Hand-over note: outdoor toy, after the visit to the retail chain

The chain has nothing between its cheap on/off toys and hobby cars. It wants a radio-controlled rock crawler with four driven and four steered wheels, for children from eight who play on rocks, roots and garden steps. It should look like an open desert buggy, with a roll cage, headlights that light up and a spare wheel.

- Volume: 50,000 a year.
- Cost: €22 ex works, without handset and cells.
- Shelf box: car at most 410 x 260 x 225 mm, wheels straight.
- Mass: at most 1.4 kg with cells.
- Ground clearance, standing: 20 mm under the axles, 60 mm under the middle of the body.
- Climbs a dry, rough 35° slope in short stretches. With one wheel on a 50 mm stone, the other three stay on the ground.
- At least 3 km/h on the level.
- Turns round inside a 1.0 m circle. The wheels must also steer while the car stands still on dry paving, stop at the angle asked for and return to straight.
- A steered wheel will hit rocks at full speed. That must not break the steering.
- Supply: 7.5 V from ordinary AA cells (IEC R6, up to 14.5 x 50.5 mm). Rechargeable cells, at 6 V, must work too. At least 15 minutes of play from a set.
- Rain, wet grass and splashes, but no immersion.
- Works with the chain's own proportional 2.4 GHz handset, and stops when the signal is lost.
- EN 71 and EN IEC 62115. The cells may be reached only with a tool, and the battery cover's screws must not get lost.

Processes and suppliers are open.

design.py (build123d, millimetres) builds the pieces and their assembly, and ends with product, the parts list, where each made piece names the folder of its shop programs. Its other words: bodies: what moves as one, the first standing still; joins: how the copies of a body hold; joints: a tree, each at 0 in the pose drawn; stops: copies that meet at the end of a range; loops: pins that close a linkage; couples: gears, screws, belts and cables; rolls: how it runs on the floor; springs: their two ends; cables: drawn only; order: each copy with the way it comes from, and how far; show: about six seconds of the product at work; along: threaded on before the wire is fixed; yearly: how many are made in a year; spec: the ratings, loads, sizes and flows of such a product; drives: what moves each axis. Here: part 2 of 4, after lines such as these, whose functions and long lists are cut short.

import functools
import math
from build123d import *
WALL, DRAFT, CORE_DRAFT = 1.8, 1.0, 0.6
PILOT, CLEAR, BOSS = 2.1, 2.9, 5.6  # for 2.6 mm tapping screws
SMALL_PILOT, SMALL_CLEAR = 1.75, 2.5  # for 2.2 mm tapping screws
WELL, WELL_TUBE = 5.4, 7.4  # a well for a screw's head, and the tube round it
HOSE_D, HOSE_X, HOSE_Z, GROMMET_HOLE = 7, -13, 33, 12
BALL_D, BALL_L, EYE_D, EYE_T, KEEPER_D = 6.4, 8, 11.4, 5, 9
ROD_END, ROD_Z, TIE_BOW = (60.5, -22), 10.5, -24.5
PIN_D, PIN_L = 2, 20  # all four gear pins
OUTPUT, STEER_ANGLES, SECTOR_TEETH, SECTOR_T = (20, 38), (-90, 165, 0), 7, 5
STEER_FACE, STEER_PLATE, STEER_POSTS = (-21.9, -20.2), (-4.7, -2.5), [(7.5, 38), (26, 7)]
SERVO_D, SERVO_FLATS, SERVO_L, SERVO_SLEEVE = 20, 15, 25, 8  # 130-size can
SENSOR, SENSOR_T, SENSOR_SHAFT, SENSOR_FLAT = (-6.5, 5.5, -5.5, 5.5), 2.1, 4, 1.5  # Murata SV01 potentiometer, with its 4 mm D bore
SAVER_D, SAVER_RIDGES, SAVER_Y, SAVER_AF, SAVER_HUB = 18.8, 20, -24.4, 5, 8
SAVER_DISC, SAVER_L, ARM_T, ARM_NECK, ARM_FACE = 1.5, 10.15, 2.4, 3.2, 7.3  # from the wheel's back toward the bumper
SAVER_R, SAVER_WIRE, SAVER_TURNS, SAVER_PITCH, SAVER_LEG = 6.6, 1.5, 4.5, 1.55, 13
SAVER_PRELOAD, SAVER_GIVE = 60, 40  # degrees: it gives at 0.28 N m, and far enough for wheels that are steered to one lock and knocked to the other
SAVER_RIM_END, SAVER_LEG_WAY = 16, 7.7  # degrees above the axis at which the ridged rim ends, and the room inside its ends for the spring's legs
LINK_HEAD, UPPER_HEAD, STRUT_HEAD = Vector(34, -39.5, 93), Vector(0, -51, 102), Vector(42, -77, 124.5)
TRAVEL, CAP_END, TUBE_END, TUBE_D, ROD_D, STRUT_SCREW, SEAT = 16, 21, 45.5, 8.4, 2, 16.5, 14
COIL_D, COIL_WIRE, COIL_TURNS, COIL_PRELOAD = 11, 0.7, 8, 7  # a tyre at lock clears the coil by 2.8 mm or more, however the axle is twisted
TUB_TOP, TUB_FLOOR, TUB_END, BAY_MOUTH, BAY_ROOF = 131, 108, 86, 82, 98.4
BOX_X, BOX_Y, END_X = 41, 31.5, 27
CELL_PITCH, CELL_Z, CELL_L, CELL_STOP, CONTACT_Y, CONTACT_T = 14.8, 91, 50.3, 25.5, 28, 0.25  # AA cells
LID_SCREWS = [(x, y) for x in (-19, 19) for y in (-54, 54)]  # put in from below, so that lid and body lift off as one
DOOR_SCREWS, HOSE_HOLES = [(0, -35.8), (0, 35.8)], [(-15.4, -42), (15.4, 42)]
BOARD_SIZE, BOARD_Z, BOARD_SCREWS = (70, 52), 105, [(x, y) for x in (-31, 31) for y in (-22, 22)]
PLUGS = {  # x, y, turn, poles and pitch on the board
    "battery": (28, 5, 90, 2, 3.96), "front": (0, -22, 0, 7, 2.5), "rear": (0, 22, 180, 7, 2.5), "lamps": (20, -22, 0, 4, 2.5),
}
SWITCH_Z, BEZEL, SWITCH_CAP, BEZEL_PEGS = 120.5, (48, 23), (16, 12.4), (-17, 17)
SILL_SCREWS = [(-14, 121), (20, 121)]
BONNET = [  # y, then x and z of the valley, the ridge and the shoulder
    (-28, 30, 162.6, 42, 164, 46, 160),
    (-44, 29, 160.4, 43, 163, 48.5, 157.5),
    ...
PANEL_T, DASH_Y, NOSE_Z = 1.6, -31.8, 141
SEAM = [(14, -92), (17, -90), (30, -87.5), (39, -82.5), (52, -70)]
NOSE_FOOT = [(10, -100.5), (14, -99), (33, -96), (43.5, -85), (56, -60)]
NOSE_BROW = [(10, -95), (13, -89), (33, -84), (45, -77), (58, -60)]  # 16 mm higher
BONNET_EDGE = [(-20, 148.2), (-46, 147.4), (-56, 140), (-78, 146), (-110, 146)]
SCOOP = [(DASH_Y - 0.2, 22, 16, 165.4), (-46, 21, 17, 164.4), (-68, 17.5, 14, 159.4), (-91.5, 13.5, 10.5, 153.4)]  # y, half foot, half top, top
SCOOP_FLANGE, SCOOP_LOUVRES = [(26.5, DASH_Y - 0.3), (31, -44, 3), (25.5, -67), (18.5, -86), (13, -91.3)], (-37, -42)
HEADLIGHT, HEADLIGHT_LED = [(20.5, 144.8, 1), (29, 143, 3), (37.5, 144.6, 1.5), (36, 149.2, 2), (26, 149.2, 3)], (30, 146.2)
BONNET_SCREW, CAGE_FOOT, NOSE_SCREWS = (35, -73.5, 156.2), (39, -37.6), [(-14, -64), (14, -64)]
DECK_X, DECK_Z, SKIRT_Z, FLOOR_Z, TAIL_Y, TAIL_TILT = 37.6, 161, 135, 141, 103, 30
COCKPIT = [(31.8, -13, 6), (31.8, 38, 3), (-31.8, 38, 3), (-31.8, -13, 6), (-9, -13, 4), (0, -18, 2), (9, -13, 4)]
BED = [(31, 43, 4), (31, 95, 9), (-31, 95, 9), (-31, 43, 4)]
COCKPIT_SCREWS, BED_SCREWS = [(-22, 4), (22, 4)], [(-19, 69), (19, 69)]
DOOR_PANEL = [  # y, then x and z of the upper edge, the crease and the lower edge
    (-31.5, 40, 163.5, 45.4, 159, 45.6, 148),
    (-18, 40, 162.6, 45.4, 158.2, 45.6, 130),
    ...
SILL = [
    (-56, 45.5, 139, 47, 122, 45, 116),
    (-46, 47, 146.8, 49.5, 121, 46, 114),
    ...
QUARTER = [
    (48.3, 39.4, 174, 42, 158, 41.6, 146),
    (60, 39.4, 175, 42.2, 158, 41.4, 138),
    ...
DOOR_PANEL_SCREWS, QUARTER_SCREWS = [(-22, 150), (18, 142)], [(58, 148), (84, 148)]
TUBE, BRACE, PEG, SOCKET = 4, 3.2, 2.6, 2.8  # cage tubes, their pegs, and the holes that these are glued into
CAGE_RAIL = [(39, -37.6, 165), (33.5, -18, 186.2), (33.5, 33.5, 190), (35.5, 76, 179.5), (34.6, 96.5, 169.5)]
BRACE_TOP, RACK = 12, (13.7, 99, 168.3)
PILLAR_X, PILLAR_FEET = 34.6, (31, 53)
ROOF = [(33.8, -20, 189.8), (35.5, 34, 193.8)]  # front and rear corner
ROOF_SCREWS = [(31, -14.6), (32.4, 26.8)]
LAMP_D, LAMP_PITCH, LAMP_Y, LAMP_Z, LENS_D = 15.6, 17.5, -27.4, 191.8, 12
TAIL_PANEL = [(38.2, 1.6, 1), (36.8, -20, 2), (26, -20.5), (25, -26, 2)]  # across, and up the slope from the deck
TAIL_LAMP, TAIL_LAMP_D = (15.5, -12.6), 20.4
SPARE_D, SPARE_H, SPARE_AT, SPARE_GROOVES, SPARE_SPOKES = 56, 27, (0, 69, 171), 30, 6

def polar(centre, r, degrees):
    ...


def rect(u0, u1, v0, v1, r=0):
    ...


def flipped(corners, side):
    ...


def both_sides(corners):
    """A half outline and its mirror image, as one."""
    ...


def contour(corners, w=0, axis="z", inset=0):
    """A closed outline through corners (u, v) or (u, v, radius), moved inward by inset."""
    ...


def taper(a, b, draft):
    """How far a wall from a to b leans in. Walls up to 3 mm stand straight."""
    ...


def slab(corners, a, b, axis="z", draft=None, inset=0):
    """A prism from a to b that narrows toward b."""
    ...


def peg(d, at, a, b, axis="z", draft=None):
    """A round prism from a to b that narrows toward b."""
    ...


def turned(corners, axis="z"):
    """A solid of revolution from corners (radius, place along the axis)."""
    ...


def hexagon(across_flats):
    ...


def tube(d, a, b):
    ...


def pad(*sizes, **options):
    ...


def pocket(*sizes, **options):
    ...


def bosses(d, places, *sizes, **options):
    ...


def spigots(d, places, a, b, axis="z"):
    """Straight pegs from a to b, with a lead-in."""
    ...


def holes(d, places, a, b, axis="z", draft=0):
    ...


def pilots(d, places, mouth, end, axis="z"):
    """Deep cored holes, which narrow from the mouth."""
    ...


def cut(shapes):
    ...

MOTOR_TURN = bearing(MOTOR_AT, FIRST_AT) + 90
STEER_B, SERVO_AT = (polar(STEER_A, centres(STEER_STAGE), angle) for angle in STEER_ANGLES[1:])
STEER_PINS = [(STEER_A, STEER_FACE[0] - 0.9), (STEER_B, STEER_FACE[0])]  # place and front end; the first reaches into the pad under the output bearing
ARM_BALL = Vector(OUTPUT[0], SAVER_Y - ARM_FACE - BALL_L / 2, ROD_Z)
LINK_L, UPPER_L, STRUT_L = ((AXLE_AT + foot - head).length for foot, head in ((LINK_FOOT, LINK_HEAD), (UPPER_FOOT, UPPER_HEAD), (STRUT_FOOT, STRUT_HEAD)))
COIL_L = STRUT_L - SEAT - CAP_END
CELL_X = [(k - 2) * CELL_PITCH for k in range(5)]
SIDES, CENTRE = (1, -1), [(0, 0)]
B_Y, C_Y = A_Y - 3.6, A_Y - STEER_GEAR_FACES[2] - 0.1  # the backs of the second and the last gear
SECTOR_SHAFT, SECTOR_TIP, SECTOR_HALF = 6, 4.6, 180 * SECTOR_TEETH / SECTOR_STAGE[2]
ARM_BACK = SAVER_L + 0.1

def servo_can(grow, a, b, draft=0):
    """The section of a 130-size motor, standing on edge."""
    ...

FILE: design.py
def make_steering_plate():
    """Rear plate, with the sleeve that grips the motor, the pocket for the angle sensor and blind bosses that keep both pins in"""
    a, b = STEER_PLATE
    sensor = [(OUTPUT[0] + u, OUTPUT[1] + v) for u, v, _ in rect(*SENSOR)]
    with BuildPart() as plate:
        pad([(3.8, 41.6, 3), (3.8, 22, 3), (21.2, 16, 3), (22, 3.4, 3), (30, 3.4, 3), (39, 13, 4), (39, 31, 4), (28, 44.8, 2), (11, 44.8, 2)], a, b, "y")
        add(servo_can(1.1, b, b + SERVO_SLEEVE, CORE_DRAFT))
        pad(sensor, b, b + 1.4, "y", inset=-1.1)
        cut(servo_can(-0.1, b, b + SERVO_SLEEVE + 1, -CORE_DRAFT))
        pocket(sensor, b, b + SERVO_SLEEVE + 1, "y", -CORE_DRAFT, -0.05)
        add(peg(4.6, STEER_B, a, B_Y + 0.15, "y") - slab(rect(STEER_B[0], 30, 0, 50), a, a - 4, "y", -DRAFT))
        holes(6.2, [SERVO_AT], a, b, "y")
        holes(SENSOR_SHAFT + 0.2, [OUTPUT], a, b, "y")
        for at, front in STEER_PINS:
            bosses(4.8, [at], b, front + PIN_L + 1.5, "y")
            holes(PIN_D + 0.06, [at], a - 4, front + PIN_L + 0.6, "y")
        holes(CLEAR, STEER_POSTS, a, b, "y")
    return plate.part


LUG_HALF, LUG_RADII = SAVER_R - SAVER_WIRE / 2, (7.9, 10.2, 10.7, 13.2)  # the spring's legs lie on both sides of the wheel's lug and the arm's


def lug(inner, outer, a, b):
    """A part of a ring below the axis, as wide as the gap between the spring's legs."""
    return (peg(2 * outer, (0, 0), a, b, draft=CORE_DRAFT) & slab(rect(-LUG_HALF, LUG_HALF, -20, 0), a, b, draft=CORE_DRAFT)) - peg(2 * inner, (0, 0), a, b, draft=-CORE_DRAFT)


def make_saver_wheel():
    """Keyed on the sector's hexagon. The rim's ends are relieved inside, where the spring's legs swing."""
    relief = [polar((0, 0), SAVER_LEG_WAY / math.cos(math.radians(SAVER_GIVE - angle)), angle) for angle in (SAVER_GIVE, SAVER_RIM_END)]
    with BuildPart() as wheel:
        pad([polar((0, 0), SAVER_D / 2 - (0.6 if k % 4 > 1 else 0), 90 * k / SAVER_RIDGES) for k in range(4 * SAVER_RIDGES)], 0, SAVER_L, draft=CORE_DRAFT)
        holes(2 * LUG_RADII[0] - 0.3, CENTRE, SAVER_L, SAVER_DISC, draft=CORE_DRAFT)
        pocket(both_sides([*relief, polar((0, 0), 14, SAVER_RIM_END), (14, -14)]), SAVER_L, SAVER_DISC, draft=CORE_DRAFT)
        add(lug(*LUG_RADII[:2], 0, SAVER_L))
        bosses(SAVER_HUB, CENTRE, SAVER_DISC, SAVER_L, draft=CORE_DRAFT)
        pocket(hexagon(SAVER_AF + 0.04), 0, SAVER_L, draft=CORE_DRAFT)
    return wheel.part


def make_saver_spring():
    """Torsion spring of music wire (EN 10270-1 DH) with two parallel legs"""
    coil = Edge.make_helix(SAVER_PITCH, SAVER_PITCH * SAVER_TURNS, SAVER_R)
    start, end = coil @ 0, coil @ 1
    path = Wire([Edge.make_line(start - (0, SAVER_LEG), start), coil, Edge.make_line(end, end - (0, SAVER_LEG))])
    with BuildPart() as spring:
        add(Solid.sweep(Face(Wire.make_circle(SAVER_WIRE / 2, Plane(path @ 0, z_dir=path % 0))), path))
    return spring.part


def make_steering_arm():
    """Turns on the saver wheel's hub and the shaft's tip. Its lug and sleeve reach back toward the wheel's disc"""
    length, front, back = OUTPUT[1] - ROD_Z, ARM_BACK + ARM_T, SAVER_DISC + 0.2
    with BuildPart() as arm:
        add(slab(both_sides([(LUG_HALF, LUG_HALF, LUG_HALF - 0.1), (LUG_HALF, -20)]), ARM_FACE, front, draft=CORE_DRAFT) & peg(2 * LUG_RADII[3], (0, 0), ARM_FACE, front, draft=CORE_DRAFT))
        pad([(LUG_HALF - 0.2, -10), (4.6, -17, 6), (3, -length), (-1, -length), (-1.5, -21, 12), (-3, -15.5, 6), (0.2 - LUG_HALF, -10)], ARM_FACE, ARM_FACE - ARM_NECK)  # set off to clear the barrel at lock
        holes(2 * LUG_RADII[2], CENTRE, ARM_FACE - ARM_NECK, ARM_BACK)
        add(lug(*LUG_RADII[2:], ARM_FACE, back))
        bosses(2 * LUG_HALF - 0.6, CENTRE, ARM_BACK, back, draft=CORE_DRAFT)
        bosses(6.6, [(0, -length)], ARM_FACE, 0.5)
        holes(SAVER_HUB + 0.2, CENTRE, back, ARM_BACK, draft=CORE_DRAFT)
        holes(SECTOR_TIP + 0.2, CENTRE, ARM_BACK, front)
        pilots(PILOT, [(0, -length)], ARM_FACE, 0.5)
    return arm.part


# Rods, links and struts

def make_pivot_ball():
    """Swivels in an eye, and is clamped by the screw that passes through it"""
    with BuildPart() as ball:
        Sphere(BALL_D / 2)
        bosses(4.6, CENTRE, -BALL_L / 2, BALL_L / 2, draft=0)
        holes(2.7, CENTRE, -BALL_L, BALL_L)
    return ball.part


LIP = polar((0, 0), BALL_D / 2 + 0.05, 22)[1]  # how far a seat reaches to each side of its ball's middle


def half_seat(way):
    """Half of the room for a ball: a narrow spherical seat, and the cone in which the ball's neck tilts."""
    seat = [Vector(r, 0, way * z) for r, z in (polar((0, 0), BALL_D / 2 + 0.05, angle) for angle in (0, 11, 22))]
    cone = [seat[-1], *(Vector(r, 0, way * z) for r, z in ((3.7, EYE_T / 2 + 0.2), (3.7, 5), (0, 5), (0, 0))), seat[0]]
    return Solid.revolve(Face(Wire([Edge.make_three_point_arc(*seat), *map(Edge.make_line, cone, cone[1:])])), 360, Axis.Z)


def make_ball_keeper():
    """The other half of an eye's seat, pressed in behind the ball"""
    with BuildPart() as keeper:
        add(turned([(0, 0), (KEEPER_D / 2 - 0.3, 0), (KEEPER_D / 2, 0.4), (KEEPER_D / 2, EYE_T / 2), (0, EYE_T / 2)]))
        cut(half_seat(1))
    return keeper.part


def eyes(*places):
    """Ball eyes, each with half a seat and the bore for its keeper."""
    ring = turned([(0, EYE_T / 2), (EYE_D / 2, EYE_T / 2, 0.5), (EYE_D / 2, -EYE_T / 2, 0.5), (0, -EYE_T / 2)])
    add([ring.moved(place) for place in places])
    for room in (half_seat(-1), peg(KEEPER_D - 0.18, (0, 0), 0, 5, draft=0)):
        cut([room.moved(place) for place in places])


def strip(path, width):
    """The outline of a bar along a path."""
    points = [Vector(*p) for p in path]
    ways = [(b - a).normalized() for a, b in zip(points, points[1:])]
    across = [Vector(-a.Y - b.Y, a.X + b.X) * (width / 2 / (1 + a.dot(b))) for a, b in zip(ways[:1] + ways, ways + ways[-1:])]
    return [(p.X, p.Y) for p in [*(p + n for p, n in zip(points, across)), *[p - n for p, n in zip(points, across)][::-1]]]


def make_tie_rod():
    x, y = ROD_END
    with BuildPart() as rod:
        pad(strip([(-x, y), (-48, y), (-36, TIE_BOW), (36, TIE_BOW), (48, y), (x, y)], 4.4), -1.9, 1.9, draft=0)
        for rib in (48.6, 50.2, 51.8, 53.4):
            add([slab(rect(s * rib - 0.4, s * rib + 0.4, y - 2.6, y + 2.6), -2.4, 2.4, draft=0) for s in SIDES])
        eyes(Pos(x, y), Pos(-x, y))
    return rod.part


DRAG_EYE = Pos(ARM_BALL.X, ARM_BALL.Y) * Rot(90, 0, 0)


def make_drag_link():
    x, y = ROD_END
    with BuildPart() as link:
        pad(strip([(-x, y), (-32, y - 1.5), (-25, y - 9.5), (-12, ARM_BALL.Y), (ARM_BALL.X, ARM_BALL.Y)], 4.4), -1.9, 1.9, draft=0)
        bosses(7, [(-27, y - 7)], -2.5, 2.5, draft=0)
        for way in SIDES:
            holes(4, [(-27, y - 7)], way * 2.5, way * 1.5)
        eyes(Pos(-x, y), DRAG_EYE)
    return link.part


def channel(a, b, width, thickness):
    """A length of link, fluted from both sides."""
    for way in SIDES:
        pad(rect(a, b, -width / 2, width / 2, 1), 0, way * thickness / 2)
    for way in SIDES:
        pocket(rect(a + 2, b - 2, 1.6 - width / 2, width / 2 - 1.6, 0.8), way * thickness / 2, way * 0.9)


def make_lower_link():
    with BuildPart() as link:
        channel(4.6, 0.42 * LINK_L + 1.5, 5.8, 5.6)
        channel(0.42 * LINK_L, LINK_L - 7, 6.6, 8)
        pad(rect(LINK_L - 8, LINK_L, -2.6, 2.6), -1.9, 1.9, draft=0)
        eyes(Pos(0, 0), Pos(LINK_L, 0))
    return link.part


HINGE_W, HINGE_PIN = 10, 3


def make_upper_link():
    """Hinged on a pin at the chassis, so that it also holds the axle sideways."""
    with BuildPart() as link:
        channel(2.4, 0.66 * UPPER_L, 6, HINGE_W - 0.6)
        channel(0.66 * UPPER_L - 1.5, UPPER_L - 4.7, 5.4, 4.8)
        for way in SIDES:
            bosses(7.6, CENTRE, 0, way * HINGE_W / 2)
        holes(HINGE_PIN + 0.15, CENTRE, -HINGE_W, HINGE_W)
        eyes(Pos(UPPER_L, 0))
    return link.part


SOCKET_FLOOR, CAP_D = 11.5, 12


def make_strut_cap():
    """Upper eye and spring seat. The strut's cap and tube lie along x, from the upper eye."""
    with BuildPart() as cap:
        pad(rect(0, SOCKET_FLOOR, -3.6, 3.6), -1.9, 1.9, draft=0)
        add(turned([(0, SOCKET_FLOOR - 2), (CAP_D / 2 - 0.3, SOCKET_FLOOR - 2, 1.2), (CAP_D / 2, CAP_END), (0, CAP_END)], "x"))
        eyes(Pos(0, 0))
        bosses(4.6, [(STRUT_SCREW, 0)], 0, CAP_D / 2)
        bosses(4.8, [(STRUT_SCREW, 0)], 0, -7.4)  # the screw passes through the tube and bites here
        holes(SMALL_PILOT, [(STRUT_SCREW, 0)], 0, -CAP_D)
        holes(TUBE_D + 0.2, CENTRE, SOCKET_FLOOR, CAP_END, "x", -0.5)
        holes(SMALL_CLEAR, [(STRUT_SCREW, 0)], 0, CAP_D)
    return cap.part


def make_strut_tube():
    with BuildPart() as part:
        add(turned([(0, SOCKET_FLOOR), (TUBE_D / 2 - 0.3, SOCKET_FLOOR), (TUBE_D / 2, SOCKET_FLOOR + 0.5), (TUBE_D / 2, TUBE_END, 0.8), (0, TUBE_END)], "x"))
        holes(4, CENTRE, TUBE_END - 3, SOCKET_FLOOR, "x", -CORE_DRAFT)
        holes(ROD_D + 0.12, CENTRE, TUBE_END - 3, TUBE_END, "x")
        holes(SMALL_PILOT, [(STRUT_SCREW, 0)], -TUBE_D, TUBE_D)
    return part.part


ROD_HEAD, ROD_L = (3.8, 1.3), STRUT_L - 8 - (TUBE_END - 3)


def make_strut_rod():
    """Headed pin. Its head ends the strut's stroke outward, and its knurled tip is pressed into the foot."""
    with BuildPart() as rod:
        add(turned([(0, -ROD_HEAD[1]), (ROD_HEAD[0] / 2, -ROD_HEAD[1], 0.3), (ROD_HEAD[0] / 2, 0, 0.3), (ROD_D / 2, 0), (ROD_D / 2, ROD_L - 0.3), (ROD_D / 2 - 0.2, ROD_L), (0, ROD_L)]))
    return rod.part


def make_strut_foot():
    """Lower eye and spring seat, along x from the lower eye."""
    top = STRUT_L - TUBE_END - TRAVEL
    with BuildPart() as foot:
        pad(rect(0, SEAT - 1, -3.4, 3.4), -1.9, 1.9, draft=0)
        add(turned([(0, 6.5), (2.6, 6.5), (3.4, SEAT - 2), (CAP_D / 2, SEAT - 2), (CAP_D / 2, SEAT), (4.2, SEAT), (4, top, 0.6), (0, top)], "x"))
        eyes(Pos(0, 0))
        holes(ROD_D - 0.05, CENTRE, top, 8, "x")
    return foot.part


def make_coil():
    with BuildPart() as coil:
        bosses(COIL_D, CENTRE, 0, COIL_L, draft=0)
        holes(COIL_D - 2 * COIL_WIRE, CENTRE, 0, COIL_L)
    return coil.part


# Chassis

TUB_PLAN = both_sides([(END_X, -TUB_END, 3), (END_X, -56, 6), (31, -48, 6), (31, -BOX_Y, 1), (BOX_X, -BOX_Y, 3), (BOX_X, BOX_Y, 3), (31, BOX_Y, 1), (31, 48, 6), (END_X, 56, 6), (END_X, TUB_END, 3)])
BOX_PLAN = rect(-BOX_X, BOX_X, -BOX_Y, BOX_Y, 3)
BAY_PLAN = rect(-38, 38, -CONTACT_Y - 0.3, CONTACT_Y + 0.3, 1)
SWITCH_HOLE = (13.4, 8.8)  # KCD11 rocker switch
SWITCH_FACE, LIP_FOOT = TUB_END + 0.2, TUB_TOP - 5  # the flat under the switch, and the lower edge of the lid's lip
TAB = (3, 104)  # width and top of the terminals' solder tabs
INSERT_D, INSERT_L, BEZEL_PEG = 4, 4, 3  # M3 heat-set inserts for the door's screws


def link_post(x, y, inset=0):
    """The plan of the post under the tub that takes a lower link."""
    face = LINK_HEAD.X - BALL_L / 2 + taper(LINK_HEAD.Z, TUB_FLOOR + 1, DRAFT)
    return [(x * u, y * v, r) for u, v, r in rect(face - 7.8 + inset, face - inset, -LINK_HEAD.Y - 3.4 + inset, -LINK_HEAD.Y + 3.4 - inset, 1)]


def tub_rooms(grow=0):
    """What is cored out of the tub from above."""
    return [
        slab(TUB_PLAN, TUB_TOP + grow, TUB_FLOOR + WALL - grow, inset=WALL - grow),
        slab(BOX_PLAN, TUB_FLOOR + 3, BAY_ROOF + WALL - grow, inset=WALL + 0.4 - grow),
        *(slab(link_post(x, y, 1.5), TUB_FLOOR + 3, LINK_HEAD.Z + 3.2 - grow, inset=-grow) for x in SIDES for y in SIDES),
        *(peg(4.8 + 2 * grow, at, TUB_FLOOR + 3, BAY_MOUTH + 7.4 - grow, draft=CORE_DRAFT) for at in DOOR_SCREWS),
    ]


def tub_side_holes(far=0):
    """Holes across the pull; far draws them on outward."""
    return [
        *(peg(PILOT, (y * LINK_HEAD.Y, LINK_HEAD.Z), x * (LINK_HEAD.X - 12), x * (LINK_HEAD.X + far), "x", 0) for x in SIDES for y in SIDES),
        *(peg(SMALL_PILOT, at, x * (BOX_X - 5), x * (BOX_X + 1 + far), "x", 0) for x in SIDES for at in SILL_SCREWS),
        *(peg(HINGE_PIN - 0.05, (y * UPPER_HEAD.Y, UPPER_HEAD.Z), -9, 9 + far, "x", 0) for y in SIDES),
    ]


def make_tub():
    """Battery bay below, board above."""
    with BuildPart() as tub:
        pad(TUB_PLAN, TUB_TOP, TUB_FLOOR)
        pad(BOX_PLAN, TUB_FLOOR, BAY_MOUTH, inset=taper(TUB_TOP, TUB_FLOOR, DRAFT))
        bosses(8.6, DOOR_SCREWS, TUB_FLOOR + 1, BAY_MOUTH, draft=CORE_DRAFT)
        for y in SIDES:
            pad(rect(-2, 2, y * 30, y * 33), TUB_FLOOR + 1, BAY_MOUTH + 0.5, draft=CORE_DRAFT)
            for x in SIDES:
                pad(link_post(x, y), TUB_FLOOR + 1, LINK_HEAD.Z - 3.2)
                pad(rect(x * 25.4, x * 27.4, y * 30.4, y * 37), TUB_FLOOR + 1, LINK_HEAD.Z - 2)
                pad(rect(x * (HINGE_W / 2 + 0.1), x * (HINGE_W / 2 + 3.2), y * 42, y * (4 - UPPER_HEAD.Y)), TUB_FLOOR + 1, UPPER_HEAD.Z - 3.8, draft=CORE_DRAFT)
                bosses(8.4, [(y * STRUT_HEAD.Y, STRUT_HEAD.Z)], x * (END_X - 1), x * (STRUT_HEAD.X - BALL_L / 2), "x")
        cut(tub_rooms())
        pocket(BAY_PLAN, BAY_MOUTH, BAY_ROOF)
        for x in CELL_X[1:]:
            pad(rect(x - CELL_PITCH / 2 - 0.7, x - CELL_PITCH / 2 + 0.7, -20, 20), BAY_ROOF + 0.5, BAY_ROOF - 2.5)
        for k, x in enumerate(CELL_X):  # a jolt throws the cell's shoulder against this rib, and not its cap against the contact
            pad(rect(x - 3.5, x + 3.5, (-1) ** k * (CELL_STOP - 1.1), (-1) ** k * (CELL_STOP + 0.5)), BAY_ROOF + 0.5, BAY_ROOF - 2.9)
        for y in SIDES:  # the contacts slide in behind these T-ribs, which also stop a cell's minus end
            for x in (-0.5 * y * CELL_PITCH, 1.5 * y * CELL_PITCH):
                pad([(x - 0.8, y * 29), (x - 0.8, y * 27), (x - 2.4, y * 27), (x - 2.4, y * CELL_STOP), (x + 2.4, y * CELL_STOP), (x + 2.4, y * 27), (x + 0.8, y * 27), (x + 0.8, y * 29)], BAY_ROOF + 0.5, BAY_MOUTH + 2.5, draft=CORE_DRAFT)
            for x in SIDES:
                pad(rect(x * 36.9, x * 39, y * 12, y * 13.4), BAY_ROOF + 0.5, BAY_MOUTH + 4, draft=CORE_DRAFT)
                pad([(x * u, y * v) for u, v in ((34.5, CELL_STOP), (39, CELL_STOP), (39, 29), (36.2, 29), (36.2, 27), (34.5, 27))], BAY_ROOF + 0.5, BAY_MOUTH + 2.5, draft=CORE_DRAFT)
            pocket(rect(y * CELL_X[4] - TAB[0] / 2 - 0.3, y * CELL_X[4] + TAB[0] / 2 + 0.3, y * (CONTACT_Y - 1.1), y * (CONTACT_Y + 0.1)), BAY_ROOF - 0.5, BAY_ROOF + 2.5)
        bosses(WELL_TUBE + 0.5, LID_SCREWS, TUB_FLOOR + 1, TUB_TOP, draft=CORE_DRAFT)
        pad(rect(-BEZEL[0] / 2, BEZEL[0] / 2, SWITCH_Z - BEZEL[1] / 2, TUB_TOP), TUB_END - 1, SWITCH_FACE, "y")
        for x in SIDES:
            for y in SIDES:  # ribs behind the struts' posts
                pad(rect(x * (END_X - 5.4), x * (END_X - 1), y * STRUT_HEAD.Y - 0.8, y * STRUT_HEAD.Y + 0.8), TUB_FLOOR + 1, LIP_FOOT - 0.5, draft=CORE_DRAFT)
        for x, y in LID_SCREWS:
            pad(rect(x, math.copysign(END_X - 0.4, x), y - 0.8, y + 0.8), TUB_FLOOR + 1, LIP_FOOT - 0.5, draft=CORE_DRAFT)
        bosses(BOSS, BOARD_SCREWS, BAY_ROOF + 1, BOARD_Z)
        for y, z in SILL_SCREWS:
            for x in SIDES:
                pad(rect(x * (BOX_X - 4.6), x * (BOX_X - 1.5), y - 2.2, y + 2.2), BAY_ROOF + 1, z + 3, draft=CORE_DRAFT)
        holes(WELL, LID_SCREWS, TUB_TOP - WALL, TUB_FLOOR, draft=-CORE_DRAFT)
        holes(CLEAR, LID_SCREWS, TUB_TOP - WALL, TUB_TOP)
        pilots(SMALL_PILOT, BOARD_SCREWS, BOARD_Z, BAY_ROOF + 1)
        holes(INSERT_D, DOOR_SCREWS, BAY_MOUTH, BAY_MOUTH + INSERT_L + 1.5)
        holes(GROMMET_HOLE, HOSE_HOLES, TUB_FLOOR, TUB_FLOOR + WALL)
        holes(PILOT, [(y * STRUT_HEAD.Y, STRUT_HEAD.Z) for y in SIDES], END_X - 0.6, 50, "x")
        holes(PILOT, [(y * STRUT_HEAD.Y, STRUT_HEAD.Z) for y in SIDES], 0.6 - END_X, -50, "x")
        cut(tub_side_holes())
        pocket(switch_plan(*SWITCH_HOLE), TUB_END - 3, TUB_END + 1, "y", 0)
        holes(BEZEL_PEG + 0.1, [(x, SWITCH_Z) for x in BEZEL_PEGS], TUB_END - 1.1, TUB_END + 1, "y")
    return tub.part


def switch_plan(width, height, r=0):
    return rect(-width / 2, width / 2, SWITCH_Z - height / 2, SWITCH_Z + height / 2, r)


LID_GASKET_T, LID_GASKET_W = 2, 2.6
LID_Z = TUB_TOP + 0.66 * LID_GASKET_T  # the screws' bosses stop the lid here
LID_TOP = LID_Z + WALL
LAMP_WIRE_HOLE, LAMP_CABLE_D = (0, -72), 3  # the plugs pass through the grommets' holes end first


def make_lid():
    """Closes the tub and carries the body"""
    with BuildPart() as lid:
        pad(TUB_PLAN, LID_Z, LID_TOP)
        pad(TUB_PLAN, LID_Z, LIP_FOOT, inset=LID_GASKET_W + 0.1)
        pocket(TUB_PLAN, LIP_FOOT, LID_Z, inset=LID_GASKET_W + 1.4)
        bosses(BOSS + 0.4, LID_SCREWS, LID_Z, TUB_TOP)
        bosses(BOSS + 0.4, LID_SCREWS, LID_TOP, FLOOR_Z - 2)
        bosses(BOSS + 0.4, NOSE_SCREWS, LID_TOP, NOSE_Z)
        bosses(BOSS + 0.4, COCKPIT_SCREWS + BED_SCREWS, LID_TOP, FLOOR_Z)
        pilots(PILOT, NOSE_SCREWS + COCKPIT_SCREWS + BED_SCREWS, FLOOR_Z, LID_TOP - 0.4)
        pilots(PILOT, LID_SCREWS, TUB_TOP, FLOOR_Z - 3.1)
        holes(GROMMET_HOLE, [LAMP_WIRE_HOLE], LID_Z, LID_TOP)
    return lid.part


def make_lid_gasket():
    """Soft closed-cell foam, squeezed by a third"""
    with BuildPart() as gasket:
        pad(TUB_PLAN, 0, LID_GASKET_T)
        pocket(TUB_PLAN, 0, LID_GASKET_T, inset=LID_GASKET_W)
    return gasket.part


GASKET_T, DOOR_T = 3, 2.4
DOOR_TOP = BAY_MOUTH - 2.05  # the screws' bosses stop the door here


def make_battery_door():
    """Each screw stays in it, kept by a washer on its waist"""
    with BuildPart() as door:
        pad(BOX_PLAN, DOOR_TOP, DOOR_TOP - DOOR_T)
        bosses(11, DOOR_SCREWS, DOOR_TOP - DOOR_T, DOOR_TOP, draft=DRAFT)
        bosses(8, DOOR_SCREWS, DOOR_TOP, BAY_MOUTH, draft=DRAFT)
        pad(BAY_PLAN, DOOR_TOP, BAY_MOUTH + 0.2, inset=0.25)
        pocket(BAY_PLAN, BAY_MOUTH + 0.2, DOOR_TOP, inset=1.7)
        for y in (-18, -6, 6, 18):
            pad(rect(-37, 37, y - 0.7, y + 0.7), DOOR_TOP, BAY_MOUTH + 1.6)
        holes(5.8, DOOR_SCREWS, BAY_MOUTH, DOOR_TOP, draft=DRAFT)
        holes(3.2, DOOR_SCREWS, DOOR_TOP, DOOR_TOP - DOOR_T)
    return door.part


GASKET = rect(-41, 41, -31.5, 31.5, 4), rect(-37.9, 37.9, -28.3, 28.3, 1)


def make_door_gasket():
    """Soft closed-cell foam, squeezed by 32% at the screws and 25% at the far edges"""
    with BuildPart() as gasket:
        pad(GASKET[0], 0, GASKET_T)
        pocket(GASKET[1], 0, GASKET_T)
    return gasket.part


# Free, the tongues stand 48.4 apart. They press on an IEC R6 cell of 49.2 to 50.5 with 2 to 6 N and 700 MPa at most, and bear 870 MPa with the cell at its stop
CONTACT_H, TONGUE_W, TONGUE_TIP, TONGUE_ROOT, TONGUE_L, TONGUE_ANGLE, TONGUE_R, TONGUE_GAP, CONTACT_GAP = 15.9, 8, 3.5, 1.7, 9.6, 21.2, 1, 0.6, 1.1


def tongue_window():
    """The outline that is punched round a tongue."""
    return both_sides([(TONGUE_W / 2 + TONGUE_GAP, TONGUE_ROOT - 0.3), (TONGUE_W / 2 + TONGUE_GAP, TONGUE_ROOT + 1), (TONGUE_TIP / 2 + TONGUE_GAP, TONGUE_ROOT + TONGUE_L + 1.1)])


def contact(middles, tab):
    """A cell contact as it lies in the flat, with a tapered, sprung tongue before each cell"""
    side = CELL_PITCH / 2 - CONTACT_GAP
    turn, centre = math.radians(TONGUE_ANGLE), (TONGUE_ROOT, TONGUE_R + CONTACT_T)
    arc = lambda r, t: Vector(0, centre[0] + r * math.sin(t), centre[1] - r * math.cos(t))
    inner, outer = ([arc(r, t) for t in (0, turn / 2, turn)] for r in (TONGUE_R, TONGUE_R + CONTACT_T))
    bend = Face(Wire([Edge.make_three_point_arc(*inner), Edge.make_line(inner[2], outer[2]), Edge.make_three_point_arc(*outer[::-1]), Edge.make_line(outer[0], inner[0])]))
    blade = slab(both_sides([(TONGUE_W / 2, 0), (TONGUE_TIP / 2, TONGUE_L)]), 0, CONTACT_T).moved(Pos(outer[2]) * Rot(TONGUE_ANGLE, 0, 0))
    with BuildPart() as strip_part:
        pad(rect(middles[0] - side, middles[-1] + side, 0, CONTACT_H), 0, CONTACT_T)
        for x in middles:
            pocket([(x + u, v) for u, v in tongue_window()], 0, CONTACT_T)
            pad(rect(x - TONGUE_W / 2, x + TONGUE_W / 2, TONGUE_ROOT - 1, TONGUE_ROOT), 0, CONTACT_T)
            add([Solid.extrude(bend, (TONGUE_W, 0, 0)).moved(Pos(x - TONGUE_W / 2, 0, 0)), blade.moved(Pos(x, 0, 0))])
        if tab:
            pad(rect(-TAB[0] / 2, TAB[0] / 2, CONTACT_H, TAB[1] - CONTACT_FOOT), 0, CONTACT_T)
        holes(1.6, [(middles[0], TAB[1] - CONTACT_FOOT - 1.6 if tab else CONTACT_H - 1.8)], 0, CONTACT_T)
    return strip_part.part


CONTACT_FOOT = BAY_ROOF - 0.1 - CONTACT_H


def make_bridge_contact():
    return contact((-CELL_PITCH / 2, CELL_PITCH / 2), False)


def make_terminal_contact():
    return contact((0,), True)


BEZEL_FACE = SWITCH_FACE + 5.4


def make_switch_bezel():
    """Placed by two pegs and welded to the tub by ultrasound, it squeezes the cap's flange by a fifth."""
    with BuildPart() as bezel:
        pad(switch_plan(*BEZEL, 1.5), SWITCH_FACE, BEZEL_FACE, "y")
        pocket(switch_plan(*BEZEL, 1.5), SWITCH_FACE, BEZEL_FACE - WALL, "y", inset=1.5)
        pad(switch_plan(SWITCH_CAP[0] + 5, SWITCH_CAP[1] + 4.4, 1.5), BEZEL_FACE - 1, SWITCH_FACE + 0.8, "y")
        bosses(BEZEL_PEG, [(x, SWITCH_Z) for x in BEZEL_PEGS], BEZEL_FACE - 1, TUB_END - 0.9, "y", CORE_DRAFT)
        pocket(switch_plan(SWITCH_CAP[0] + 2.2, SWITCH_CAP[1] + 1.6, 1.2), SWITCH_FACE, BEZEL_FACE - WALL, "y")
        pocket(switch_plan(SWITCH_CAP[0] + 0.2, SWITCH_CAP[1] + 0.2, 1.2), BEZEL_FACE - WALL, BEZEL_FACE, "y")
        pocket(rect(-SWITCH_CAP[0] / 2 - 0.4, SWITCH_CAP[0] / 2 + 0.4, SWITCH_Z + 4, SWITCH_Z + BEZEL[1]), BEZEL_FACE, BEZEL_FACE - 0.5, "y")
    return bezel.part


def make_switch_cap():
    """The skin through which the rocker is pressed."""
    with BuildPart() as cap:
        pad(switch_plan(SWITCH_CAP[0] + 4.6, SWITCH_CAP[1] + 4, 1.5), SWITCH_FACE, SWITCH_FACE + 1, "y")
        pad(switch_plan(SWITCH_CAP[0] + 1.4, SWITCH_CAP[1] + 0.8, 1.2), SWITCH_FACE, SWITCH_FACE + 3.2, "y", 0)
        pad(switch_plan(*SWITCH_CAP, 1.2), SWITCH_FACE, BEZEL_FACE + 0.8, "y")
        pocket(switch_plan(15.4, 10.9, 0.4), SWITCH_FACE - 1, SWITCH_FACE + 2.2, "y", 0)
        pocket(switch_plan(*SWITCH_CAP, 1.2), SWITCH_FACE, BEZEL_FACE - 0.2, "y", inset=0.95)
    return cap.part


def poles(count, pitch):
    return [((k - (count - 1) / 2) * pitch, 0) for k in range(count)]


def plug_place(name):
    x, y, turn = PLUGS[name][:3]
    return Pos(x, y, BOARD_T) * Rot(0, 0, turn)


BOARD_T, PIN_HOLES = 1.6, {3.96: 1.7, 2.5: 0.95}


def make_board():
    """Receiver and motor drivers"""
    with BuildPart() as board:
        pad(rect(-BOARD_SIZE[0] / 2, BOARD_SIZE[0] / 2, -BOARD_SIZE[1] / 2, BOARD_SIZE[1] / 2), 0, BOARD_T)
        holes(2.7, BOARD_SCREWS, 0, BOARD_T)
        for name, (*_, count, pitch) in PLUGS.items():
            holes(PIN_HOLES[pitch], [tuple((plug_place(name) * Pos(*at)).position) for at in poles(count, pitch)], 0, BOARD_T)
    return board.part


# Body

@functools.cache
def bonnet_form(inset):
    """Bonnet and nose as one flowing solid, less inset all round."""
    sections = [both_sides([(xv, zv, 10), (xr, zr, 4), (xs, zs, 4), (xs + 1.2, 125)]) for y, xv, zv, xr, zr, xs, zs in BONNET]
    return Solid.make_loft([contour(section, row[0], "y", inset) for section, row in zip(sections, BONNET)])


def behind_seam(inset, draft=0):
    return slab(both_sides([*SEAM, (60, DASH_Y)]), NOSE_Z - 4, 180, draft=draft, inset=inset)


def make_bonnet():
    x, y, z = BONNET_SCREW
    screws, feet = [(x, y), (-x, y)], [CAGE_FOOT, (-CAGE_FOOT[0], CAGE_FOOT[1])]
    with BuildPart() as bonnet:
        add(bonnet_form(0) - bonnet_form(PANEL_T))
        add(behind_seam(0.12), mode=Mode.INTERSECT)
        pocket([*BONNET_EDGE, (-110, 110), (-20, 110)], -60, 60, "x", 0)
        bosses(6.4, screws, z - 3, z)
        bosses(6.6, feet, FOOT_SEAT - 3, FOOT_SEAT)
        holes(5, screws, z, z + 3)
        holes(6.4, feet, FOOT_SEAT, FOOT_SEAT + 3)
        holes(SMALL_CLEAR, screws, z - 4, z)
        holes(SOCKET + 0.1, feet, FOOT_SEAT - 4, FOOT_SEAT)
        holes(SOCKET, SCOOP_PEGS, 140, 170)
    return bonnet.part


FOOT_SEAT, SCOOP_PEGS = 163.2, [(0, -54), (0, -80)]

def make_scoop():
    """The raised middle of the bonnet, with its long recess and a louvred flange on each side."""
    section = lambda y, foot, top, z, deep: contour(both_sides([(top, z, 1), (foot, z - 3.2), (foot + 0.15, z - deep)]), y, "y")
    recess = [(-47, 15.5, 14.8, 164.4), (-51, 14.8, 11.5, 160.6), (-70, 11.8, 9, 156.3), (-93, 8.6, 6.6, 151)]
    with BuildPart() as scoop:
        add(Solid.make_loft([section(*row, 9) for row in SCOOP], ruled=True))
        add(slab(both_sides(SCOOP_FLANGE), 146, 170, draft=0) & bonnet_form(-1))
        add([slab(flipped(rect(23, 27, y - 0.7, y + 0.7), s), 155, 170, draft=0) & bonnet_form(-1.9) for y in SCOOP_LOUVRES for s in SIDES])
        cut(Solid.make_loft([contour(both_sides([(floor, z), (top, z + 3.2), (top, z + 8)]), y, "y") for y, top, floor, z in recess], ruled=True))
        cut(bonnet_form(-0.05))
        pocket(rect(-13, 13, -45, -34.5, 2), 158, 162.9)
        for x, y in SCOOP_PEGS:
            bosses(PEG, [(x, y)], 159.2 + 0.225 * (y + 54), 154.5 + 0.225 * (y + 54), draft=0)
    return scoop.part


@functools.cache
def nose_form(inset):
    """The bonnet's form, cut off by the facets of the nose."""
    plans = [both_sides([*plan, (plan[-1][0], -40)]) for plan in (NOSE_FOOT, NOSE_BROW)]
    levels = [(NOSE_Z - 2, -1 / 8), (NOSE_Z + 18, 9 / 8)]
    wires = [contour([(a[0] + (b[0] - a[0]) * t, a[1] + (b[1] - a[1]) * t) for a, b in zip(*plans)], z, inset=1.3 * inset) for z, t in levels]
    return (bonnet_form(inset) & Solid.make_loft(wires, ruled=True)).solid()


def headlight_hole(side, inset=0, far=-110):
    return slab(flipped(HEADLIGHT, side), far, -86.5, "y", 0, inset)


def make_nose():
    """Nose with the headlight openings. Its floor runs back under the bonnet and carries it."""
    x, y, z = BONNET_SCREW
    screws, feet = [(x, y), (-x, y)], [CAGE_FOOT, (-CAGE_FOOT[0], CAGE_FOOT[1])]
    with BuildPart() as nose:
        add(nose_form(0) - nose_form(PANEL_T))
        for s in SIDES:  # gussets
            add([slab(flipped(rect(a, b, -106, -70), s), NOSE_Z + 16, NOSE_Z) & nose_form(0.8) for a, b in ((7.8, 9.9), (40.4, 48))])
        cut(behind_seam(0.05, -DRAFT))
        pocket(rect(-70, 70, -120, -20), NOSE_Z, NOSE_Z - 10, draft=0)
        pad(both_sides([(14, -88), (37, -81), (42.4, -76), (43, -44), (43, DASH_Y - 1, 3)]), NOSE_Z, NOSE_Z + WALL)
        for s in SIDES:
            pad(flipped([(39, -77), (41.1, -81.2), (42.8, -79.6), (42.2, -74)], s), NOSE_Z, NOSE_Z + WALL)
            pad(flipped(rect(8.2, 9.5, -92.6, -86), s), NOSE_Z, NOSE_Z + 3)
        bosses(5.4, screws, NOSE_Z + 1, z - 3, draft=CORE_DRAFT)
        bosses(6.4, feet, NOSE_Z + 1, FOOT_SEAT - 3, draft=CORE_DRAFT)
        pilots(SMALL_PILOT, screws, z - 3, NOSE_Z + WALL)
        pilots(SOCKET + 0.05, feet, FOOT_SEAT - 3, NOSE_Z + WALL)
        holes(CLEAR, NOSE_SCREWS, NOSE_Z, NOSE_Z + WALL)
        holes(GROMMET_HOLE + 3, [LAMP_WIRE_HOLE], NOSE_Z, NOSE_Z + WALL)
        cut([headlight_hole(s) for s in SIDES])
    return nose.part


LED_Y = -86.5


def headlight(side):
    at = (side * HEADLIGHT_LED[0], HEADLIGHT_LED[1])
    with BuildPart() as lens:
        add(headlight_hole(side, 0.05) & (nose_form(-0.3) - nose_form(PANEL_T + 0.1)))
        add(peg(5.9, at, -104, LED_Y, "y", CORE_DRAFT) & nose_form(0.7))  # socket for a 3 mm LED
        holes(3.06, [at], LED_Y, LED_Y - 4.6, "y")
    return lens.part


def make_left_headlight():
    return headlight(1)


def make_right_headlight():
    return headlight(-1)


TAIL = Pos(0, TAIL_Y, DECK_Z) * Rot(0, 0, 180) * Rot(90 + TAIL_TILT, 0, 0)  # z points out of the sloping tail
DECK_PLAN = rect(-DECK_X, DECK_X, DASH_Y + 0.1, TAIL_Y + 6, 2)
SEATS = [flipped(rect(5, 28, 25, 35, 3.5), s) for s in SIDES]
CAGE_SOCKETS = [(s * x, y) for s in SIDES for x, y in (CAGE_RAIL[-1][:2], RACK[:2], *((PILLAR_X, y) for y in PILLAR_FEET))]


def cockpit_side_holes(far=0):
    return [peg(SMALL_PILOT, at, s * (DECK_X - 4.4), s * (DECK_X + 1 + far), "x", 0) for s in SIDES for at in DOOR_PANEL_SCREWS + QUARTER_SCREWS]


def beyond_tail(depth):
    """All that lies behind the tail's slope, from depth in front of it."""
    return slab(rect(-60, 60, -60, 30), -depth, 40, draft=0).moved(TAIL)


def bed_room(wall, floor):
    return slab(BED, DECK_Z, floor, inset=wall) - beyond_tail(1.5 + wall)


def make_cockpit():
    """Dash, seats and bed in one."""
    lean = taper(DECK_Z, SKIRT_Z, DRAFT)
    with BuildPart() as body:
        pad(DECK_PLAN, DECK_Z, SKIRT_Z, draft=-DRAFT)
        pocket(DECK_PLAN, SKIRT_Z, DECK_Z - WALL, inset=WALL - lean)
        for well in (COCKPIT, BED):
            pad(well, DECK_Z - 1, FLOOR_Z, inset=-1.5)
        pocket(COCKPIT, DECK_Z, FLOOR_Z + WALL)
        cut([bed_room(0, FLOOR_Z + WALL), beyond_tail(0)])
        for seat in SEATS:
            pad(seat, FLOOR_Z + 1, 176, draft=3)
            pocket(seat, FLOOR_Z, 176 - WALL, draft=3, inset=WALL)
        pad(rect(-13, -2, -25, -19.5, 2.6), DECK_Z - 1, DECK_Z + 1.6)
        for s in SIDES:
            for y, z in DOOR_PANEL_SCREWS + QUARTER_SCREWS:
                pad(flipped(rect(DECK_X - 3.6, DECK_X - 1, y - 2.2, y + 2.2), s), DECK_Z - 1, z - 3, draft=CORE_DRAFT)
        stays = [(s * CAGE_RAIL[-1][0], CAGE_RAIL[-1][1]) for s in SIDES]
        bosses(5.9, stays, DECK_Z, DECK_Z + 0.9)
        holes(TUBE + 0.1, stays, DECK_Z, DECK_Z + 0.9)
        holes(SOCKET, CAGE_SOCKETS, DECK_Z + 3, DECK_Z - 3.6)
        holes(CLEAR, COCKPIT_SCREWS + BED_SCREWS, FLOOR_Z, FLOOR_Z + WALL)
        cut(cockpit_side_holes())
    return body.part


def make_tail_panel():
    """With its lip, the web between the lamps and three small dummy lamps in each corner."""
    x, y = TAIL_LAMP
    top = TAIL_PANEL[0][1]
    with BuildPart() as panel:
        pad(both_sides(TAIL_PANEL), 0, WALL)
        pad(both_sides([(37.4, top - 0.3), (37.4, top - 1.6), (11, top - 2.6, 6), (3.6, y + 2, 3)]), WALL, WALL + 1.6, draft=5)
        pad(rect(-4.8, 4.8, y - 3.5, y + 0.8), WALL, WALL + 1)
        for s in SIDES:
            vent = flipped([(23.5, -1.2, 1), (25.5, -6, 2), (28, -8.5, 1.5), (36.6, -4), (36.6, -1.2)], s)
            pad(vent, WALL, WALL + 1.2)
            pocket(vent, WALL + 1.2, WALL, inset=1)
            for d, u, v in ((3, 27.9, -4.5), (2.4, 31, -3.9), (1.6, 33.4, -3.35)):
                bosses(d, [(s * u, v)], WALL, WALL + 1)
        holes(5.2, [(x, y), (-x, y)], 0, WALL)
    return panel.part


LINER_FLOOR, LINER_GATE = FLOOR_Z + WALL + 1.4, (12, 52, FLOOR_Z + WALL + 0.7)
SPARE_HUB, SPARE_POST, SPARE_SLEEVE = SPARE_H - 9, 24, 10  # the wheel's floor lies on a wide post, and its sleeve reaches down over it


def make_bed_liner():
    """The green tray behind the seats, with the post for the spare wheel."""
    post = SPARE_AT[2] + SPARE_HUB
    with BuildPart() as liner:
        add(bed_room(0.15, FLOOR_Z + WALL))
        cut(bed_room(1.55, LINER_FLOOR))
        bosses(SPARE_POST, [SPARE_AT], post, LINER_FLOOR, draft=-DRAFT)
        add(slab(rect(-0.7, 0.7, 40, 100), LINER_FLOOR, LINER_FLOOR + 10, draft=CORE_DRAFT) & bed_room(0.8, FLOOR_Z + WALL))
        holes(SPARE_POST - 3, [SPARE_AT], post - WALL, FLOOR_Z, draft=-DRAFT)
        bosses(BOSS, [SPARE_AT], post - WALL, post - 8.4)
        pilots(PILOT, [SPARE_AT], post, post - 7.2)
        bosses(7, [LINER_GATE], LINER_FLOOR, LINER_FLOOR + 0.7)  # a well that sinks the gate's mark
        holes(4.6, [LINER_GATE], FLOOR_Z, LINER_GATE[2])
        holes(CLEAR, BED_SCREWS, FLOOR_Z, LINER_FLOOR)
    return liner.part


def panel_skin(rows, side, inner=WALL):
    """A side panel's skin through its rows."""
    sections = [[(side * (x - t), z) for t, way in ((0, 1), (inner, -1)) for x, z in list(zip(row[1::2], row[2::2]))[::way]] for row in rows]
    return Solid.make_loft([contour(section, row[0], "y") for section, row in zip(sections, rows)], ruled=True)


def side_panel(rows, side, screws, face, ends=()):
    """The skin, a well for each screw, down to the face that it goes into, and walls at its ends."""
    with BuildPart() as panel:
        add(panel_skin(rows, side))
        inside = panel_skin([(r[0], *(v - 0.5 * (k % 2 == 0) for k, v in enumerate(r[1:]))) for r in rows], side, 15)
        for y, z in screws:
            add(peg(6.6, (y, z), side * face(z), side * 55, "x", -DRAFT) & inside)
            holes(4.6, [(y, z)], side * (face(z) + 1.4), side * 55, "x", -DRAFT)
            holes(SMALL_CLEAR, [(y, z)], side * 30, side * 55, "x")
        for y0, y1, z0, z1, x in ends:
            add(slab(rect(y0, y1, z0, z1), side * 50, side * x, "x", CORE_DRAFT) & inside)
    return panel.part


def skirt_face(z):
    return DECK_X + taper(DECK_Z, z, DRAFT) + 0.04


def tub_face(z):
    return BOX_X - taper(TUB_TOP, z, DRAFT) + 0.04


SILL_ENDS = [(-55.9, -54, 117, 136, 39), (54, 55.9, 117.4, 123.6, 36)]


def make_left_door_panel():
    return side_panel(DOOR_PANEL, 1, DOOR_PANEL_SCREWS, skirt_face)


def make_right_door_panel():
    return side_panel(DOOR_PANEL, -1, DOOR_PANEL_SCREWS, skirt_face)


def make_left_sill():
    return side_panel(SILL, 1, SILL_SCREWS, tub_face, SILL_ENDS)


def make_right_sill():
    return side_panel(SILL, -1, SILL_SCREWS, tub_face, SILL_ENDS)


def make_left_quarter_panel():
    return side_panel(QUARTER, 1, QUARTER_SCREWS, skirt_face)


def make_right_quarter_panel():
    return side_panel(QUARTER, -1, QUARTER_SCREWS, skirt_face)


def roof_height(y):
    (_, y0, z0), (_, y1, z1) = ROOF
    return z0 + (z1 - z0) * (y - y0) / (y1 - y0)


def cage_tubes():
    """Diameter and ends of each straight tube of the cage."""
    tubes = []
    for s in SIDES:
        rail, rack = flipped(CAGE_RAIL, s), flipped([RACK], s)[0]
        tubes += [(TUBE, a, b) for a, b in zip(rail, rail[1:])]
        tubes += [(BRACE, rail[0], (s * BRACE_TOP, *rail[1][1:])), (BRACE, rail[3], rack)]
    return tubes + [(d, p, flipped([p], -1)[0]) for d, p in ((TUBE - 0.2, CAGE_RAIL[1]), (TUBE - 0.2, CAGE_RAIL[2]), (BRACE - 0.2, RACK))]


LAMP_PEGS, LAMP_SOCKET = [(s * LAMP_PITCH, CAGE_RAIL[1][2]) for s in SIDES], 2.2
PILLAR_TOP, ROOF_T = CAGE_RAIL[2][2] - 3.4, 1.4


def make_cage():
    """Screen posts, braces, roof rails, rear stays and the rack round the spare wheel."""
    with BuildPart() as cage:
        add([tube(*t) for t in cage_tubes()], clean=False)
        for s in SIDES:
            rail = flipped(CAGE_RAIL, s)
            add([Solid.make_sphere(d / 2 + 0.1).moved(Pos(p)) for d, p in [*((TUBE, p) for p in rail), (BRACE, flipped([RACK], s)[0])]], clean=False)
            for d, at, seat in ((TUBE, rail[0], FOOT_SEAT), (TUBE, rail[-1], DECK_Z), (BRACE, flipped([RACK], s)[0], DECK_Z)):
                bosses(d - 0.1, [at], at[2], seat)
            bosses(PEG + 0.06, rail[:1], FOOT_SEAT, FOOT_SEAT - 8, draft=CORE_DRAFT)
            spigots(PEG, [rail[-1], *flipped([RACK], s)], DECK_Z, DECK_Z - 3)
            pad(flipped(rect(BRACE_TOP + 1, BRACE_TOP + 5.6, rail[1][1] - 1.95, rail[1][1] - 0.4), s), rail[1][2] - 0.1, rail[1][2] - 3.1)  # fills the brace's crotch
            bosses(5, [(s * PILLAR_X, rail[2][1])], rail[2][2], PILLAR_TOP)
            for x, y in ROOF_SCREWS:
                seat = roof_height(y) - ROOF_T - 0.3
                bosses(4.8, [(s * x, y)], seat - 2.2, seat)
                bosses(4.8, [(s * x, y)], seat - 2.2, seat - 5.6)
                pilots(SMALL_PILOT + 0.02, [(s * x, y)], seat + 1, seat - 6)
            holes(SOCKET, [(s * PILLAR_X, rail[2][1])], PILLAR_TOP, PILLAR_TOP + 3)
        bosses(BRACE + 0.6, [(0, RACK[1])], RACK[2], DECK_Z + 0.2)
        holes(LAMP_SOCKET, LAMP_PEGS, CAGE_RAIL[1][1] - 3, CAGE_RAIL[1][1] + 3, "y")
    return cage.part


def make_cage_pillar():
    """The pair of tubes behind each door, drawn in its own plane."""
    apex = (0, CAGE_RAIL[2][1], PILLAR_TOP - 2.4)
    with BuildPart() as pillar:
        for y in PILLAR_FEET:
            knee = (0, y, DECK_Z + 2.4)
            add([tube(BRACE + 0.4, apex, knee), Solid.make_sphere(BRACE / 2 + 0.3).moved(Pos(knee))], clean=False)
            bosses(BRACE + 0.3, [knee], knee[2], DECK_Z)
            spigots(PEG, [knee], DECK_Z, DECK_Z - 3.4)
        add(Solid.make_sphere(BRACE / 2 + 0.35).moved(Pos(apex)), clean=False)
        bosses(BRACE + 0.3, [apex], apex[2], PILLAR_TOP)
        spigots(PEG, [apex], PILLAR_TOP, PILLAR_TOP + 2.4)
    return pillar.part


def roof_layer(a, b):
    """All that lies between a and b under the roof's top."""
    return slab([(y, roof_height(y) - t) for y, t in ((-60, a), (70, a), (70, b), (-60, b))], -80, 80, "x", 0)


def make_roof():
    plan = both_sides([(x, y, 2) for x, y, z in ROOF])
    with BuildPart() as roof:
        add(slab(plan, 180, 200, draft=0) & roof_layer(0, ROOF_T))
        chamfer(roof.faces().sort_by(SortBy.AREA)[-2:].sort_by(Axis.Z)[-1].edges(), 0.6)
        for x, y in ROOF_SCREWS:
            places, z = [(x, y), (-x, y)], roof_height(y)
            bosses(4.8, places, z - 0.8, z - ROOF_T - 0.3)
            holes(4.5, places, z - 0.3, z + 1)
            holes(SMALL_CLEAR, places, z - 3, z)
    return roof.part


LAMPS = [((k - 1.5) * LAMP_PITCH, LAMP_Z) for k in range(4)]


def make_lamp_bar():
    """Four dummy lamps on a bar. Two pegs place it on the cage, and a glued saddle carries it."""
    r, back = LAMP_D / 2, CAGE_RAIL[1][1] - TUBE / 2 - 0.3
    depth = back - LAMP_Y
    shell = turned([(0, depth), (r - 2, depth, 4), (r, 1.4), (r, 0, 0.6), (LENS_D / 2 + 0.03, 0), (LENS_D / 2 + 0.03, 1.4), (LENS_D / 2 - 0.7, 1.4), (r - 4, depth - 1.6, 2), (0, depth - 1.6)])
    with BuildPart() as bar:
        _, y, z = CAGE_RAIL[1]
        pad(rect(-9, 9, z - 1.6, z + 1.9), LAMP_Y + 1.4, y - 0.6, "y")
        holes(TUBE - 0.1, [(y, z)], -10, 10, "x")
        holes(LENS_D + 0.4, LAMPS, LAMP_Y + 1.4, back - 1.2, "y", 18)
        add([shell.moved(Pos(x, LAMP_Y, z) * Rot(-90, 0, 0)) for x, z in LAMPS])
        for (x, z), (after, _) in zip(LAMPS, LAMPS[1:]):
            pad(rect(x + r - 1.4, after - r + 1.4, z - 2, z + 2), LAMP_Y + 1.4, LAMP_Y + 4.2, "y")
        for x, z in LAMP_PEGS:
            pad(rect(x - 1.4, x + 1.4, z - 1.2, LAMP_Z, 1.2), LAMP_Y + 1.4, back, "y")
        spigots(2, LAMP_PEGS, back, back + 4, "y")
    return bar.part


def make_lamp_lens():
    """Domed lens of the roof and tail lamps."""
    with BuildPart() as lens:
        add(turned([(0, 0), (LENS_D / 2, 0), (LENS_D / 2, 1.2), (3.2, 2.3), (2.2, 2.3), (1.8, 2.8), (0, 2.9)]))
    return lens.part


def make_tail_lamp():
    r = TAIL_LAMP_D / 2
    with BuildPart() as lamp:
        add(turned([(1.2, -1.7), (2.5, -1.7), (2.5, 0), (r, 0), (r - 0.1, 3.6, 1.2), (r - 1.6, 3.6), (r - 2.6, 2.2), (LENS_D / 2 + 0.03, 2.2), (LENS_D / 2 + 0.03, 1.5), (1.2, 1.5)]))
    return lamp.part


def make_spare_wheel():
    """A dummy, open underneath."""
    r, top = SPARE_D / 2, SPARE_H
    with BuildPart() as spare:
        sleeve, foot, lean = SPARE_POST / 2 + 0.1, SPARE_HUB - SPARE_SLEEVE, taper(0, SPARE_SLEEVE, DRAFT)
        dish = [(13.4, top - 2.4), (12.2, top - 2.4), (12, SPARE_HUB + 1.6), (0, SPARE_HUB + 1.6), (0, SPARE_HUB), (sleeve, SPARE_HUB), (sleeve + lean, foot), (sleeve + 1.6, foot), (14.2, top - 5.2)]
        add(turned([(r, 0), (r - 0.5, top, 5.5), (16.5, top, 3), *dish, (17.4, top - 2.4, 1), (r - 2.9, top - 2.4, 3.1), (r - 2.4, 0)]))
        groove = slab(rect(19.5, r + 1, -0.85, 0.85), top + 1, -1, draft=CORE_DRAFT) - turned([(0, -1), (r - 0.9, -1), (r - 1.4, top - 0.9, 4.6), (0, top - 0.9)])
        cut([groove.moved(Rot(0, 0, 360 * k / SPARE_GROOVES)) for k in range(SPARE_GROOVES)])
        spokes = [slab(strip([(3, s * 0.7), (12.8, s * 1.7)], 1.2), SPARE_HUB + 1.6, top - 2.8, draft=CORE_DRAFT) for s in SIDES]
        add([spoke.moved(Rot(0, 0, 360 * k / SPARE_SPOKES)) for k in range(SPARE_SPOKES) for spoke in spokes])
        bosses(9.4, CENTRE, SPARE_HUB + 1.6, top - 2.4)
        bosses(1.3, [polar((0, 0), 3.7, 360 * (k + 0.5) / SPARE_SPOKES) for k in range(SPARE_SPOKES)], top - 2.4, top - 1.7)
        holes(WELL, CENTRE, SPARE_HUB + 2, top, draft=-CORE_DRAFT)
        holes(CLEAR, CENTRE, SPARE_HUB, SPARE_HUB + 2)
    return spare.part


# Bought parts

def make_screw(d, length):
    """Pan-head tapping screw with a cross recess."""
    head, height = 1.9 * d - 0.02, 0.83 * d
    with BuildPart() as screw:
        add(turned([(0, -length), (0.1 * d, -length), (d / 2, 0.8 * d - length), (d / 2, 0), (head / 2, 0), (head / 2, height, 0.4 * d), (0, height)]))
        cut([slab(rect(-d / 2, d / 2, -0.1 * d, 0.1 * d), height, height / 2).moved(Rot(0, 0, turn)) for turn in (0, 90)])
    return screw.part


def make_flange_screw(d, length):
    """Tapping screw with a washer head and a cross recess."""
    with BuildPart() as screw:
        add(turned([(0, -length), (0.3, -length), (d / 2, 2 - length), (d / 2, 0), (4, 0), (4, 0.6), (2.7, 0.7), (2.4, 1.9, 0.9), (0, 1.9)]))
        cut([slab(rect(-1.5, 1.5, -0.3, 0.3), 2, 0.8).moved(Rot(0, 0, turn)) for turn in (0, 90)])
    return screw.part


def make_machine_screw():
    """ISO 7045 M2.5 x 4."""
    with BuildPart() as screw:
        add(turned([(0, -4), (1.25, -4), (1.25, 0), (2.5, 0), (2.5, 2.1, 1), (0, 2.1)]))
    return screw.part


DOOR_SCREW_L, DOOR_WAIST, DOOR_WAIST_L = 8, 2.2, 4


def make_door_screw():
    """Captive M3 pan-head screw, waisted under the head."""
    with BuildPart() as screw:
        add(turned([(0, -DOOR_SCREW_L), (1.2, -DOOR_SCREW_L), (1.5, 0.3 - DOOR_SCREW_L), (1.5, -DOOR_WAIST_L), (DOOR_WAIST / 2, -DOOR_WAIST_L), (DOOR_WAIST / 2, 0), (2.8, 0), (2.8, 2.4, 1.2), (0, 2.4)]))
        cut([slab(rect(-1.5, 1.5, -0.3, 0.3), 2.4, 1.1).moved(Rot(0, 0, turn)) for turn in (0, 90)])
    return screw.part


def make_ring(outer, bore, height):
    with BuildPart() as ring:
        bosses(outer, CENTRE, 0, height, draft=0)
        holes(bore, CENTRE, 0, height)
    return ring.part


def make_grommet(bore):
    """For a 2 mm wall."""
    half = [(bore / 2, 2.5), (GROMMET_HOLE / 2 + 1, 2.5, 0.7), (GROMMET_HOLE / 2 + 1, 1), (GROMMET_HOLE / 2 - 0.02, 1)]
    with BuildPart() as grommet:
        add(turned([*half, *((c[0], -c[1], *c[2:]) for c in half[::-1])]))
    return grommet.part


def make_hose_tie():
    """Cable tie, drawn tight on the hose and cut off at its head."""
    with BuildPart() as tie:
        bosses(HOSE_D + 2, CENTRE, 0, 2.5, draft=0)
        pad(rect(HOSE_D / 2, HOSE_D / 2 + 3.4, -2.1, 2.1), 0, 3.6, draft=0)
        holes(HOSE_D, CENTRE, 0, 3.6)
    return tie.part


def make_pin(d, length):
    with BuildPart() as pin:
        bosses(d, CENTRE, 0, length, draft=0)
        chamfer(pin.edges().filter_by(GeomType.CIRCLE), d / 10)
    return pin.part


HINGE_PIN_L, KNURL_D, KNURL_L, KNURL_TEETH, KNURL_DEPTH = 16, 3.2, 2.5, 18, 0.1


def make_link_pin():
    """Knurled at the end that goes in last, where it bites one ear of the tub. The upper link turns on its smooth shank."""
    with BuildPart() as pin:
        add(make_pin(HINGE_PIN, HINGE_PIN_L))
        with BuildSketch(Plane.XY.offset(HINGE_PIN_L)):
            with PolarLocations(HINGE_PIN / 2, KNURL_TEETH):
                RegularPolygon(KNURL_DEPTH, 4)  # the knurl's grooves, without its raised crests
        extrude(amount=-KNURL_L, mode=Mode.SUBTRACT)
    return pin.part


MOTOR_TAGS = [polar((0, 0), 9.25 * way, -MOTOR_TURN) for way in SIDES]
